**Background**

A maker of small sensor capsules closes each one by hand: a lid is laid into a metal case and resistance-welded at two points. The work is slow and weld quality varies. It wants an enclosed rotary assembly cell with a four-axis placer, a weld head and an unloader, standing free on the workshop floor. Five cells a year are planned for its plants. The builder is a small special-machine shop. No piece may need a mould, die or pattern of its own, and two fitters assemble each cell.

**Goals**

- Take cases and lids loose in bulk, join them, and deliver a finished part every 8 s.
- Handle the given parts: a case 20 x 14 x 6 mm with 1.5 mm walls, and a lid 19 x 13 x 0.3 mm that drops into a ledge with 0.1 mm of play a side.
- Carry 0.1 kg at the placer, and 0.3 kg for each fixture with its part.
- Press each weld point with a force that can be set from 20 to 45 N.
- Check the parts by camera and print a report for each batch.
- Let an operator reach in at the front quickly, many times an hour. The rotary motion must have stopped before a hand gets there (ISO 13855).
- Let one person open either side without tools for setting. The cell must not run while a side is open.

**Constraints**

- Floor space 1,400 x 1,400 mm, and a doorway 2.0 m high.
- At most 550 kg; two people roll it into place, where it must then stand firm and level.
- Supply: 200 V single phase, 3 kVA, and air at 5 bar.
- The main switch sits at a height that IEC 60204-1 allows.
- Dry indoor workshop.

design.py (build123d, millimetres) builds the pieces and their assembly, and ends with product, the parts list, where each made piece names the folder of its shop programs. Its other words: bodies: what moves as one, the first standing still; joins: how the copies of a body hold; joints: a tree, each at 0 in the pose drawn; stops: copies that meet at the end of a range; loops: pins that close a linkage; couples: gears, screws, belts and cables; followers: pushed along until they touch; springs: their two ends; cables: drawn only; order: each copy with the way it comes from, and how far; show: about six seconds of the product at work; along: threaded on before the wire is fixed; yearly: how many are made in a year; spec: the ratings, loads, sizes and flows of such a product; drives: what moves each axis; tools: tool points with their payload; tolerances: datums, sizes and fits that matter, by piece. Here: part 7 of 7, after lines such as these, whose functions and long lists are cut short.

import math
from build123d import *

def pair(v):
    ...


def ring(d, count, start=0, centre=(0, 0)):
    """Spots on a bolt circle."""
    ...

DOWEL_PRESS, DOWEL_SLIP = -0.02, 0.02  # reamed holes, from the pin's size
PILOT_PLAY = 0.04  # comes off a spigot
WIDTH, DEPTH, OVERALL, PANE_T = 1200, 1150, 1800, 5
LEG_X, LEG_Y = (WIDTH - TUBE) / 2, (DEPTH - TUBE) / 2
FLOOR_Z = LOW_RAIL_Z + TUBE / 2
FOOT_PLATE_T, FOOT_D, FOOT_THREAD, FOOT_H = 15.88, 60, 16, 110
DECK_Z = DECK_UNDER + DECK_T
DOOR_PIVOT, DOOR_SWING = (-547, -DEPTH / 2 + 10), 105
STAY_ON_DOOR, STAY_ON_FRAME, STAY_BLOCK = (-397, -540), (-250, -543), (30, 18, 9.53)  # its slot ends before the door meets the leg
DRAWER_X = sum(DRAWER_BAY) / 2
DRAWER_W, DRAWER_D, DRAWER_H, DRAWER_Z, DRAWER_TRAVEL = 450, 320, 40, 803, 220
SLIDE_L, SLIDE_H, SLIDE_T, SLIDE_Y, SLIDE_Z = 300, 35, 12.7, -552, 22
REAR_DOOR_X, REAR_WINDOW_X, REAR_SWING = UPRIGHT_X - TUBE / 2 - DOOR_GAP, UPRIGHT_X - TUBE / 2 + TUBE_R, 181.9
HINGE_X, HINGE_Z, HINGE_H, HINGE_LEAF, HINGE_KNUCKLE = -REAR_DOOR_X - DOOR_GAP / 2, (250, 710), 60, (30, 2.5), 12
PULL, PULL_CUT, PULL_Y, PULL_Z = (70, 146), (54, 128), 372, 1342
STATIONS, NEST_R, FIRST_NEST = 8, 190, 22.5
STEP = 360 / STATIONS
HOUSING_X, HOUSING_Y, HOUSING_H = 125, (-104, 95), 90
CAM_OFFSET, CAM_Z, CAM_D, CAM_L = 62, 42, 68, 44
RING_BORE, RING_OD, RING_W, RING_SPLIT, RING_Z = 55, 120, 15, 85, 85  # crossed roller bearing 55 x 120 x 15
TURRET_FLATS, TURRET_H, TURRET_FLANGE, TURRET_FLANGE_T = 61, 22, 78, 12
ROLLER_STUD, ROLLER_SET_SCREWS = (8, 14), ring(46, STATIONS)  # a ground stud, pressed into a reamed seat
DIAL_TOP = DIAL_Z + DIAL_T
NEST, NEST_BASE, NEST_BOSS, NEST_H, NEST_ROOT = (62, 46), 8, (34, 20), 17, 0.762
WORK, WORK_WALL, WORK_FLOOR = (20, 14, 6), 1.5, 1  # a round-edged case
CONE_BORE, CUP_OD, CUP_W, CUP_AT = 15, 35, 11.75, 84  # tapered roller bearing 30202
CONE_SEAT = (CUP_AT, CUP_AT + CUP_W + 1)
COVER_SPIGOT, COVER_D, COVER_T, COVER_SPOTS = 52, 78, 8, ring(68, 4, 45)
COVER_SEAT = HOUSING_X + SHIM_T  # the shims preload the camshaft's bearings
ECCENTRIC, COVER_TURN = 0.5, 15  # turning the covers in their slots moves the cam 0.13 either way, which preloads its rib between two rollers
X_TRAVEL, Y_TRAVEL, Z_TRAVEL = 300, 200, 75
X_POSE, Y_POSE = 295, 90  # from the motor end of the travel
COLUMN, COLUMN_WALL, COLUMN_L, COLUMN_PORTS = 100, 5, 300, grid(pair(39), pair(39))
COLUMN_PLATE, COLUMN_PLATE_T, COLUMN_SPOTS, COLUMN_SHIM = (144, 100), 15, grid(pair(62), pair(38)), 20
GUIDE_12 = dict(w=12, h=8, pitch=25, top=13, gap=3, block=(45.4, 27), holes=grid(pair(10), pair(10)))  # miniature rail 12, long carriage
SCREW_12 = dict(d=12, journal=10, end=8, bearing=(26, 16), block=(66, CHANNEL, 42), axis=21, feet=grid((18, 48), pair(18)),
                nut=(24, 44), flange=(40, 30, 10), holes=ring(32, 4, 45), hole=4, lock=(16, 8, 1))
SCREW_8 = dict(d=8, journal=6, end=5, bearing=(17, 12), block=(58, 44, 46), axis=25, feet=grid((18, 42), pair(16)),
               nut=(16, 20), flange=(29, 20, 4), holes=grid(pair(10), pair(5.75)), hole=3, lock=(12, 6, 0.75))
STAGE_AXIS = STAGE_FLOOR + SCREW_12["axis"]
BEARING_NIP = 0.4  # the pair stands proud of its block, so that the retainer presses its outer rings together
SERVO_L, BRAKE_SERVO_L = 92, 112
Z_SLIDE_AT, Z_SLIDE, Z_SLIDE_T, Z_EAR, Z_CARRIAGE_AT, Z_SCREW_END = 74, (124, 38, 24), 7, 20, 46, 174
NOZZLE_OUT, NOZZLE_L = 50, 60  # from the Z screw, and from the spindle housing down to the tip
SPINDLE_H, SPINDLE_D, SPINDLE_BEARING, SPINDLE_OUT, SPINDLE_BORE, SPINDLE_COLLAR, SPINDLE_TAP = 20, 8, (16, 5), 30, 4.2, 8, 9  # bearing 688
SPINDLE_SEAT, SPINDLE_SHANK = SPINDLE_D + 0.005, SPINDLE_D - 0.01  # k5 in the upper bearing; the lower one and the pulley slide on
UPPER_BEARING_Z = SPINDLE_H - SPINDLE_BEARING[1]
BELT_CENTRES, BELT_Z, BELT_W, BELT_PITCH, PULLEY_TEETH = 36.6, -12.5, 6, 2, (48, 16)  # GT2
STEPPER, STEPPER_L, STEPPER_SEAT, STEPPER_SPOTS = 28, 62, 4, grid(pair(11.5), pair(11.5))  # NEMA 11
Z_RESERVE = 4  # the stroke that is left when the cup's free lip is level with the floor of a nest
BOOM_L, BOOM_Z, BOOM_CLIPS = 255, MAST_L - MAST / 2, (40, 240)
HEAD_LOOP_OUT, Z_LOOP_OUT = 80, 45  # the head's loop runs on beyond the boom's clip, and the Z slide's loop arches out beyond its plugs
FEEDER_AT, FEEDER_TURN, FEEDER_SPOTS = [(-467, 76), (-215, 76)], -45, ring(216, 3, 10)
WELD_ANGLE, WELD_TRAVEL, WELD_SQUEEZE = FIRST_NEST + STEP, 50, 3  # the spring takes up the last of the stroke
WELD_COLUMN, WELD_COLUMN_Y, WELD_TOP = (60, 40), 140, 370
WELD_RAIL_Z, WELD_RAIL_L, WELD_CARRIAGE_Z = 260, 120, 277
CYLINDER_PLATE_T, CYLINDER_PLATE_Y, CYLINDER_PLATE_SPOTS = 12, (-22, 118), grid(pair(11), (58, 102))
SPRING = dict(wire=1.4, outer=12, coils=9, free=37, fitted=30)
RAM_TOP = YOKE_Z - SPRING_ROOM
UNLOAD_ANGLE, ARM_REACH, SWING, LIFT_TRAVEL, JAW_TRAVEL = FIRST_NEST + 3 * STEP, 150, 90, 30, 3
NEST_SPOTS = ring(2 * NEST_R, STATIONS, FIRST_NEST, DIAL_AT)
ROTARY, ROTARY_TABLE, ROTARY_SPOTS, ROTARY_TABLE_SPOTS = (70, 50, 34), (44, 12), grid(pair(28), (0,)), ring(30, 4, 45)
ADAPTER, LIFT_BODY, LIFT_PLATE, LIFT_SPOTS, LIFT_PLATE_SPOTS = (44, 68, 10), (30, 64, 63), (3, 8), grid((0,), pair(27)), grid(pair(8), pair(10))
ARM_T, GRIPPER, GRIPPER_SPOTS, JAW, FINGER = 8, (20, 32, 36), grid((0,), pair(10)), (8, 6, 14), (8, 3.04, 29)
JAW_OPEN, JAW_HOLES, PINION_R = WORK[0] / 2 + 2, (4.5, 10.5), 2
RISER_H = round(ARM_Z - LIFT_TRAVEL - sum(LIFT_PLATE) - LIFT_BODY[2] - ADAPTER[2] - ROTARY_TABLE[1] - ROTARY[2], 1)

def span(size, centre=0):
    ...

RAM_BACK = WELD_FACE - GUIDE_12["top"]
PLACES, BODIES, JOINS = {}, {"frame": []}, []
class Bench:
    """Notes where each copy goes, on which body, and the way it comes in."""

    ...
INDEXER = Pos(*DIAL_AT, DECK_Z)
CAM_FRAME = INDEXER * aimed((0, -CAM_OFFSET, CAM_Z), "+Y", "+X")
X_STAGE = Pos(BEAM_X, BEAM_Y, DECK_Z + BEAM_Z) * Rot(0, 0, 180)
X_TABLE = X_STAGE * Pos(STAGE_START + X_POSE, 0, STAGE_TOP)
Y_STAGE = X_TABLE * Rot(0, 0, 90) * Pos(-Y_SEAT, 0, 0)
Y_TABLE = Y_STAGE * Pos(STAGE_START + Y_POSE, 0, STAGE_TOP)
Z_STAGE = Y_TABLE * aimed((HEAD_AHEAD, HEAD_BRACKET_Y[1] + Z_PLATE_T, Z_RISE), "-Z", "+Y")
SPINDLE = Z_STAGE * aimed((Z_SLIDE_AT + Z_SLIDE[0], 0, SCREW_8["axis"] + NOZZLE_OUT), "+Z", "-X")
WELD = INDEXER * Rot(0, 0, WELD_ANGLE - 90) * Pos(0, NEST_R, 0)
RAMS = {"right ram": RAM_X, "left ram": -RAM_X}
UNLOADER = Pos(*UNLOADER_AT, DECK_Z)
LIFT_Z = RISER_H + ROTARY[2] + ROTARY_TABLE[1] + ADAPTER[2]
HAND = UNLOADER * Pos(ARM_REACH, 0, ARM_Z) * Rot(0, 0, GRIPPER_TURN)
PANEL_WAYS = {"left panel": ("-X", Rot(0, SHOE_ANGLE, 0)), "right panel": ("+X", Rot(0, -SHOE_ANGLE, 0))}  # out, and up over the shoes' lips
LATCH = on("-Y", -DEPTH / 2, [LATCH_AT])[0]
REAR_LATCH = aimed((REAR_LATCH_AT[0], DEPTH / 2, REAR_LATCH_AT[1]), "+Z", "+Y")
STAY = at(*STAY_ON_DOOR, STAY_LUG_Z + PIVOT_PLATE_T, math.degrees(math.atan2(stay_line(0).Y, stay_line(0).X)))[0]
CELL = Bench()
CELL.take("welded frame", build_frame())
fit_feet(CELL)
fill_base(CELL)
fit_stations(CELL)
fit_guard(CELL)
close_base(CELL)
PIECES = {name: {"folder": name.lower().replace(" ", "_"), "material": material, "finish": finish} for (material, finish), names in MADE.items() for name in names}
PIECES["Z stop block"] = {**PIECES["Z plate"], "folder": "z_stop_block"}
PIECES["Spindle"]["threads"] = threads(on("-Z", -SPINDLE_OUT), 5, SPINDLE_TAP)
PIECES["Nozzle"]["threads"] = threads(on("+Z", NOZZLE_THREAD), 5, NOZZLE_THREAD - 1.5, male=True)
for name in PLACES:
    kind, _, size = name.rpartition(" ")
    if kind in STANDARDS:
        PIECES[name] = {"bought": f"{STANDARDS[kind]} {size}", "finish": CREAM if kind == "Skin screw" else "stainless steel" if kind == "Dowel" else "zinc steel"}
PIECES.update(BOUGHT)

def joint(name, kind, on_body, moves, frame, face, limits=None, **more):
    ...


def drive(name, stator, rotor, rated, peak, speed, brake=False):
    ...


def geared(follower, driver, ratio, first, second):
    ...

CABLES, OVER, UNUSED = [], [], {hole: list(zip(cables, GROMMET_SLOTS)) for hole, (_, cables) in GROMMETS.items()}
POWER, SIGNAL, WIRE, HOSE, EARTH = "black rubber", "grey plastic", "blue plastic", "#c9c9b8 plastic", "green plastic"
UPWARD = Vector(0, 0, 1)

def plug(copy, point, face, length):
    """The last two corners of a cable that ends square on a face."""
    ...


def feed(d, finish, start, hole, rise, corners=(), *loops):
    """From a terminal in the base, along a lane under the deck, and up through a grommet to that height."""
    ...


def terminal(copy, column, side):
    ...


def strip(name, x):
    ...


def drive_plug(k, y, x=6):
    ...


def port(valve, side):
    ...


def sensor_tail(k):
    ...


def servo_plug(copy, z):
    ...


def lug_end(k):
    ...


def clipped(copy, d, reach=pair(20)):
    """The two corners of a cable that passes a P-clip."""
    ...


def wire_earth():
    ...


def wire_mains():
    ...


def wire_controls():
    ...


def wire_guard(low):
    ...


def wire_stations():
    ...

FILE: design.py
def wire_placer(inputs):
    for d, y, z in ((5, -55, -26), (4, 5, 12 - SERVO_L)):
        end = servo_plug("Servo stator-1", z)
        feed(d, POWER, drive_plug(2, y), "placer", end[0].Z - DECK_Z, end)
    for k in (3, 4):
        end = sensor_tail(k)
        feed(3, SIGNAL, next(inputs), "placer", end[0].Z - DECK_Z, [end[0] + (0, 40, 0), *end])

    def looped(d, finish, start, *loops):
        """Up the mast and along its boom: the Y stage's cables hang from the first clip, the head's from the second."""
        onward = clipped("Head clip-2", d, (-20, HEAD_LOOP_OUT)) if loops[0][0] == "y carriage" else []
        feed(d, finish, start, "mast", BOOM_Z - 200, clipped("Mast clip-1", d, (-48, 20)) + onward, *loops)

    def downward(copy, d):
        return clipped(copy, d, (20, -32))

    for d, y, z in ((5, -55, -26), (4, 5, 12 - SERVO_L)):
        (way_in, out), (_, end) = downward("Cable clip-1", d), servo_plug("Servo stator-2", z)
        looped(d, POWER, drive_plug(3, y), ("x carriage", [way_in, out, (end.X, end.Y, out.Z), end]))
    for k in (5, 6):
        (way_in, out), end = downward("Cable clip-1", 3), sensor_tail(k)
        x, z = end[0].X - 28, end[0].Z + 9 * k - 12
        looped(3, SIGNAL, next(inputs), ("x carriage", [way_in, out, (x, out.Y, out.Z), (x, out.Y, z), (x, end[0].Y, z), (x, end[0].Y, end[0].Z), *end]))
    for d, y, z in ((5, -55, -26), (4, 5, 12 - BRAKE_SERVO_L)):
        (way_in, out), (_, end) = downward("Head clip-1", d), servo_plug("Z servo stator-1", z)
        looped(d, POWER, drive_plug(4, y), ("y carriage", [way_in, out, (end.X + 44, out.Y, end.Z), end + (44, 0, 0), end]))
    (way_in, out), end = downward("Head clip-1", 3), sensor_tail(7)
    looped(3, SIGNAL, next(inputs), ("y carriage", [way_in, out, (out.X, end[0].Y, out.Z), (end[0].X, end[0].Y, out.Z), *end]))
    (way_in, out), end = downward("Head clip-1", 4), lug_end(4)
    looped(4, EARTH, terminal("Earth block-3", 0, 1), ("y carriage", [way_in, out, (out.X, end[0].Y, out.Z), *end]))
    for finish, start, end in ((POWER, strip("Stepper driver", 8), plug("Stepper-1", (0, 0, -STEPPER_L), "-Z", 25)),
                               (HOSE, port("Vacuum ejector-1", 1), plug("Rotary union-1", (0, 0, 23), "+Z", 25))):
        way_in, out = downward("Head clip-1", 4)
        arch = Vector(end[0].X + Z_LOOP_OUT, end[0].Y, out.Z)
        looped(4, finish, start, ("y carriage", [way_in, out, out + (20, 0, 0)]), ("z slide", [arch, arch - UPWARD * 40, *end]))


wire_earth()
wire_mains()
wire_guard(wire_controls())
wire_placer(wire_stations())

PICK = Bench(SPINDLE).point()
PLACE = {"placer x": round(NEST_SPOTS[2][0] - PICK[0], 1), "placer y": round(NEST_SPOTS[2][1] - PICK[1], 1)}
DIP = Z_TRAVEL - Z_RESERVE - WORK_FLOOR + 1  # the cup gives 1 on the floor of a case
SHOW = [
    {"move": {"placer z": -DIP, "unloader lift": -LIFT_TRAVEL}, "seconds": 0.5},
    {"move": {"grip": 2}, "seconds": 0.2},
    {"move": {"placer z": 0, "unloader lift": 0}, "seconds": 0.5},
    {"move": {**PLACE, "nozzle": FIRST_NEST - FEEDER_TURN - 90, "unloader swing": -SWING}, "seconds": 1},
    {"move": {"placer z": -DIP, "weld head": -WELD_TRAVEL, "grip": 0}, "seconds": 0.6},
    {"move": {"placer z": 0, "weld head": 0}, "seconds": 0.6},
    {"move": {"dial": -STEP, "placer x": 0, "placer y": 0, "nozzle": 180, "unloader swing": 0}, "seconds": 1},
    {"move": {"weld head": -WELD_TRAVEL}, "seconds": 0.5},
    {"move": {"weld head": 0, "nozzle": 0}, "seconds": 0.5},
    {"move": {"dial": -2 * STEP}, "seconds": 0.6},
]

product = {
    "name": "Enclosed rotary assembly cell with four-axis placer, weld head and unloader",
    "yearly": 5,
    "pieces": PIECES,
    "bodies": BODIES,
    "joins": JOINS,
    "joints": [
        joint("dial", "hinge", "frame", "dial", INDEXER * Pos(0, 0, RING_Z), "+Z"),
        joint("camshaft", "hinge", "frame", "camshaft", CAM_FRAME, "+Z"),
        joint("placer x", "slide", "frame", "x carriage", X_TABLE, "-X", [X_POSE - X_TRAVEL, X_POSE]),
        joint("x screw", "hinge", "frame", "x screw", X_STAGE * Pos(0, 0, STAGE_AXIS), "+X"),
        joint("placer y", "slide", "x carriage", "y carriage", Y_TABLE, "-X", [Y_POSE - Y_TRAVEL, Y_POSE]),
        joint("y screw", "hinge", "x carriage", "y screw", Y_STAGE * Pos(0, 0, STAGE_AXIS), "+X"),
        joint("placer z", "slide", "y carriage", "z slide", Z_STAGE * Pos(Z_SLIDE_AT + Z_CARRIAGE_AT, 0, GUIDE_12["top"]), "-X", [-Z_TRAVEL, 0]),
        joint("z screw", "hinge", "y carriage", "z screw", Z_STAGE * Pos(0, 0, SCREW_8["axis"]), "+X"),
        joint("nozzle", "hinge", "z slide", "nozzle", SPINDLE, "+Z", [-180, 180]),
        joint("stepper rotor", "hinge", "z slide", "stepper rotor", SPINDLE * Pos(0, -BELT_CENTRES, 0), "+Z"),
        joint("weld head", "slide", "frame", "weld rod", WELD * Pos(0, 0, WELD_TOP + CYLINDER_PLATE_T), "+Z", [-WELD_TRAVEL, 0]),
        *[joint(body, "slide", "frame", body, WELD * Pos(x, RAM_BACK, WELD_CARRIAGE_Z), "+Z", [-WELD_TRAVEL, 0]) for body, x in RAMS.items()],
        joint("unloader swing", "hinge", "frame", "swing", UNLOADER * Pos(0, 0, RISER_H + ROTARY[2]), "+Z", [-SWING, 0]),
        joint("unloader lift", "slide", "swing", "lift", UNLOADER * Pos(0, 0, LIFT_Z + LIFT_BODY[2]), "+Z", [-LIFT_TRAVEL, 0]),
        joint("grip", "slide", "lift", "rear jaw", HAND * Pos(0, 0, -GRIPPER[2]), "-Y", [0, JAW_TRAVEL]),
        joint("gripper pinion", "hinge", "lift", "pinion", HAND * Pos(0, 0, 15 - GRIPPER[2]), "-Z"),
        joint("front jaw", "slide", "lift", "front jaw", HAND * Pos(0, 0, -GRIPPER[2]), "+Y", [0, JAW_TRAVEL]),
        joint("drawer", "slide", "frame", "drawer", Pos(DRAWER_X, SLIDE_Y, DRAWER_Z + SLIDE_Z), "-Y", [0, DRAWER_TRAVEL]),
        joint("door", "hinge", "frame", "door", Pos(*DOOR_PIVOT, FLOOR_Z), "-Z", [0, DOOR_SWING], after={"latch": 90}),
        joint("latch", "hinge", "door", "latch", LATCH, "-Z", [0, 90], holds_by=["Latch handle-1", "Latch barrel-1"]),
        joint("stay", "hinge", "door", "stay", STAY, "+Z"),
        joint("rear door", "hinge", "frame", "rear door", Pos(HINGE_X, DEPTH / 2 + HINGE_KNUCKLE / 2, HINGE_Z[0]), "+Z", [0, REAR_SWING], after={"rear latch": 90}),
        joint("rear latch", "hinge", "rear door", "rear latch", REAR_LATCH, "-Z", [0, 90], holds_by=["Latch handle-2", "Latch barrel-2"]),
        # each side panel stands in its shoes, is held against its stops by four magnetic catches, and is lifted away by its pulls
        *[joint(body, "slide", "frame", body, Pos(x, 0, PULL_Z) * slant, face, [0, 100], loose=True) for (body, (face, slant)), x in zip(PANEL_WAYS.items(), span(WIDTH))],
    ],
    "loops": [{"between": ["stay", "frame"], "type": "slot", "at": [*STAY_ON_FRAME, STAY.position.Z], "axis": [0, 0, 1], "along": Bench(STAY).way("+X")}],
    "stops": [{"joint": "door", "at": DOOR_SWING, "between": ["Door stay-1", "Stay pin-2"]}],
    "couples": [
        geared("camshaft", "dial", -STATIONS, "Globoidal cam-1", "Cam follower-1"),  # one turn a step; the servo stops at each taught station and holds the dial there
        geared("x screw", "placer x", 360 / 10, "X ball screw-1", "X ball nut-1"),
        geared("y screw", "placer y", 360 / 10, "Y ball screw-1", "Y ball nut-1"),
        geared("z screw", "placer z", 360 / 5, "Z ball screw-1", "Z ball nut-1"),
        {"follows": "stepper rotor", "drive": "nozzle", "between": ["Stepper pulley-1", "Spindle pulley-1"], "belt": "Timing belt-1"},
        geared("gripper pinion", "grip", math.degrees(1 / PINION_R), "Gripper pinion-1", "Gripper jaw-1"),
        geared("front jaw", "gripper pinion", math.radians(PINION_R), "Gripper jaw-2", "Gripper pinion-1"),
    ],
    "followers": [{"joint": body, "between": [f"Weld ram-{k}", f"Plunger-{k}"], "toward": -1} for k, body in enumerate(RAMS, 1)],
    "springs": [{"copy": f"Force spring-{k}", "from": [body, Bench(WELD).point(x, 0, RAM_TOP)], "to": ["weld rod", Bench(WELD).point(x, 0, RAM_TOP + SPRING["fitted"])]}
                for k, (body, x) in enumerate(RAMS.items(), 1)],
    "drives": [
        drive("dial", "Dial gearmotor-1", "Dial gearmotor shaft-1", 20, 55, 200, True),
        drive("placer x", "Servo stator-1", "Servo rotor-1", 170, 500, 500),
        drive("placer y", "Servo stator-2", "Servo rotor-2", 170, 500, 500),
        drive("placer z", "Z servo stator-1", "Z servo rotor-1", 170, 500, 250, True),
        drive("nozzle", "Stepper-1", "Stepper rotor-1", 0.2, 0.33, 360),
        drive("weld head", "Weld cylinder-1", "Weld piston-1", 100, 150, 100),
        drive("unloader swing", "Rotary actuator-1", "Rotary table-1", 1, 1, 180),
        drive("unloader lift", "Lift cylinder-1", "Lift plate-1", 75, 100, 200),
        drive("grip", "Gripper-1", "Gripper jaw-1", 30, 38, 50),
    ],
    "tools": [
        {"on": "Vacuum cup-1", "at": Bench(SPINDLE).point(0, 0, -NOZZLE_L), "payload_kg": 0.1},
        {"on": "Gripper finger-1", "at": Bench(HAND).point(0, JAW_OPEN, -GRIPPER[2] - FINGER[2]), "payload_kg": 0.1},
        {"on": "Nest-1", "at": [*NEST_SPOTS[0], DECK_Z + DIAL_TOP + NEST_H], "payload_kg": 0.3},
    ],
    # Mains, 200 V 16 A: gland, isolator, earth leakage breaker. Protector 2 (10 A) feeds the 24 V supply, and the fused 100 V transformer for computer and printer.
    # Switched mains, through both contactors in series: the weld supply (10 A; 2000 A pulses of 30 ms on two 22 mm2 leads) and, behind protector 1 (10 A),
    #   servo drives 1 to 4 (dial, X, Y, Z; brakes on their brake outputs, one power and one encoder cable a motor) and the feeder controller (0.5 A).
    # Earth: from the gland to the earth blocks; from there a wire each to plate, frame, deck, placer head, both doors and rear skin, and a core in each mains cable.
    # 24 V 8.8 A, by three bridged pairs of terminal blocks: controller and touch panel (1.7 A), safety relay and contactor coils (0.5 A), stepper driver (1.5 A),
    #   valve board (fused, 0.3 A, five coils), lamp (0.4 A), two fans (0.4 A), light curtain (0.3 A); the camera runs from the computer.
    # Inputs: seven proximity sensors, the part sensor, two pick sensors, two firing switches, the cylinders' reed switches and the pressure and vacuum switches go to the controller,
    #   the buttons and their lamps by the screen's cable. The nozzle has no home switch: it turns from where it picked the part.
    #   A pick sensor stops its feeder while a part lies in the pick nest. The weld is fired only while both firing switches are made.
    # Video: a cable of its own joins the computer's display output to the touch panel's video input.
    # Stop circuit: emergency stop, light curtain and the four panel switches each have a two-channel input of the safety relay; the yellow button resets it.
    #   Any trip starts the monitored stop ramp of each drive (SS1-r, IEC 61800-5-2) by a two-channel lead of its own; at standstill, or once the speed leaves the ramp,
    #   the drive takes the torque off and drops the brake. The trip also cuts the stepper driver's supply and the dump valve, inhibits the weld supply, tells the
    #   controller, and 100 ms later drops both contactors, whose mirror contacts close the feedback loop. The curtain reaches the dial's drive directly as well.
    #   With full nests and its drive the dial has 0.38 kg m2, which 48 N m, from the motor or the brake, stop in 28 ms. It stands after 39 ms (curtain 7, safe input 4),
    #   or after 51 ms if the ramp fails (monitor 4, brake 8). That asks for 102 mm behind the beams (ISO 13855); its rim is 110 behind them.
    # Air, 5 bar: air unit on the rear skin, bulkhead, manifold; valves 1 to 4 work weld head, swing, lift and gripper, and the ejector the nozzle. Their common exhaust
    #   is piped to a silencer outside. Pilot check valves hold weld head and lift up when the air is dumped; after a reset the soft-start stage fills the cylinders
    #   slowly, and no valve is switched until the pressure switch has made.
    # Fixed runs are held by cable ties, which are not drawn
    "cables": CABLES,
    "order": CELL.steps,
    "show": SHOW,
    # the mass is an estimate
    "spec": {
        "size": [2 * LEG_X + FOOT_D, DEPTH + 114, OVERALL],  # over feet, handles and air unit
        "grams": 410000,
        "volts": 200,
        "watts": 3000,
        "flows": [{"of": "air", "bar": 0.6, "in": Bench(SPINDLE).point(z=1 - NOZZLE_L), "out": Bench(SPINDLE).point(z=SPINDLE_H + SPINDLE_COLLAR + 21), "bore": 2}],  # a vacuum
    },

    "tolerances": {
        "Spindle": {"general": "ISO 2768-mK", "features": [{"at": [d / 2, 0, z + SPINDLE_BEARING[1] / 2], "size": "js5", "ra": 0.4}
                                                           for d, z in ((SPINDLE_SHANK, 0), (SPINDLE_SEAT, UPPER_BEARING_Z))]},
        "Camshaft": {"general": "ISO 2768-mK", "features": [{"at": [CONE_BORE / 2, 0, z], "size": "js5", "ra": 0.4} for z in pair(sum(CONE_SEAT) / 2)]},
        **{name: {"general": "ISO 2768-mK", "features": [{"at": [CUP_OD / 2, 0, CUP_AT - COVER_SEAT + CUP_W / 2], "size": "JS7", "ra": 0.8}]} for name in ("Bearing cover", "Drive cover")},
        "Indexer housing": {"general": "ISO 2768-mK", "datums": [[0, 0, 0], [RING_OD / 2, 0, RING_Z + 2]],
                            "features": [{"at": [RING_OD / 2, 0, RING_Z + 2], "size": "H7"}, {"at": [(RING_OD - 4) / 2, 0, RING_Z], "place": 0.03},
                                         *[{"at": [x, -CAM_OFFSET, CAM_Z - ECCENTRIC], "d": COVER_SPIGOT, "size": "H7", "position": 0.05} for x in pair(HOUSING_X - 20)]]},
        "Turret": {"general": "ISO 2768-mK", "datums": [[TURRET_FLANGE / 2 - 2, 0, RING_Z - CAM_Z], [(RING_BORE - PILOT_PLAY) / 2, 0, RING_Z - CAM_Z + 3]],
                   "features": [{"at": [x, y, 0], "d": ROLLER_STUD[0] + DOWEL_PRESS, "size": "JS6", "position": 0.02} for x, y in ring(TURRET_FLATS - 4, STATIONS)]},
        **{name: {"general": "ISO 2768-mK", "datums": [[length - BEARING_NIP, 0, 2]], "features": [{"at": [length - width, od / 2 - 1, screw["axis"]], "place": 0.05}]}
           for name, screw in (("Motor block", SCREW_12), ("Z motor block", SCREW_8)) for length, (od, width) in [(screw["block"][0], screw["bearing"])]},
        **{name: {"general": "ISO 2768-mK", "datums": [[COLUMN / 2 - 2, 20, 0]], "features": [{"at": [COLUMN / 2 - 2, 20, height], "place": 0.03}]}
           for name, height in (("Column", COLUMN_L), ("Column plate", COLUMN_PLATE_T), ("Column foot", COLUMN_PLATE_T))},
        "together": [["Deck", "Indexer housing"], ["Deck", "Weld foot"], ["Deck", "Unloader riser"], ["Turret", "Dial hub"], ["Head bracket", "Z plate"],
                     ["Deck", "Column foot"], ["Column foot", "Column"], ["Column", "Column plate"], ["Column plate", "X base"]],
    },
}
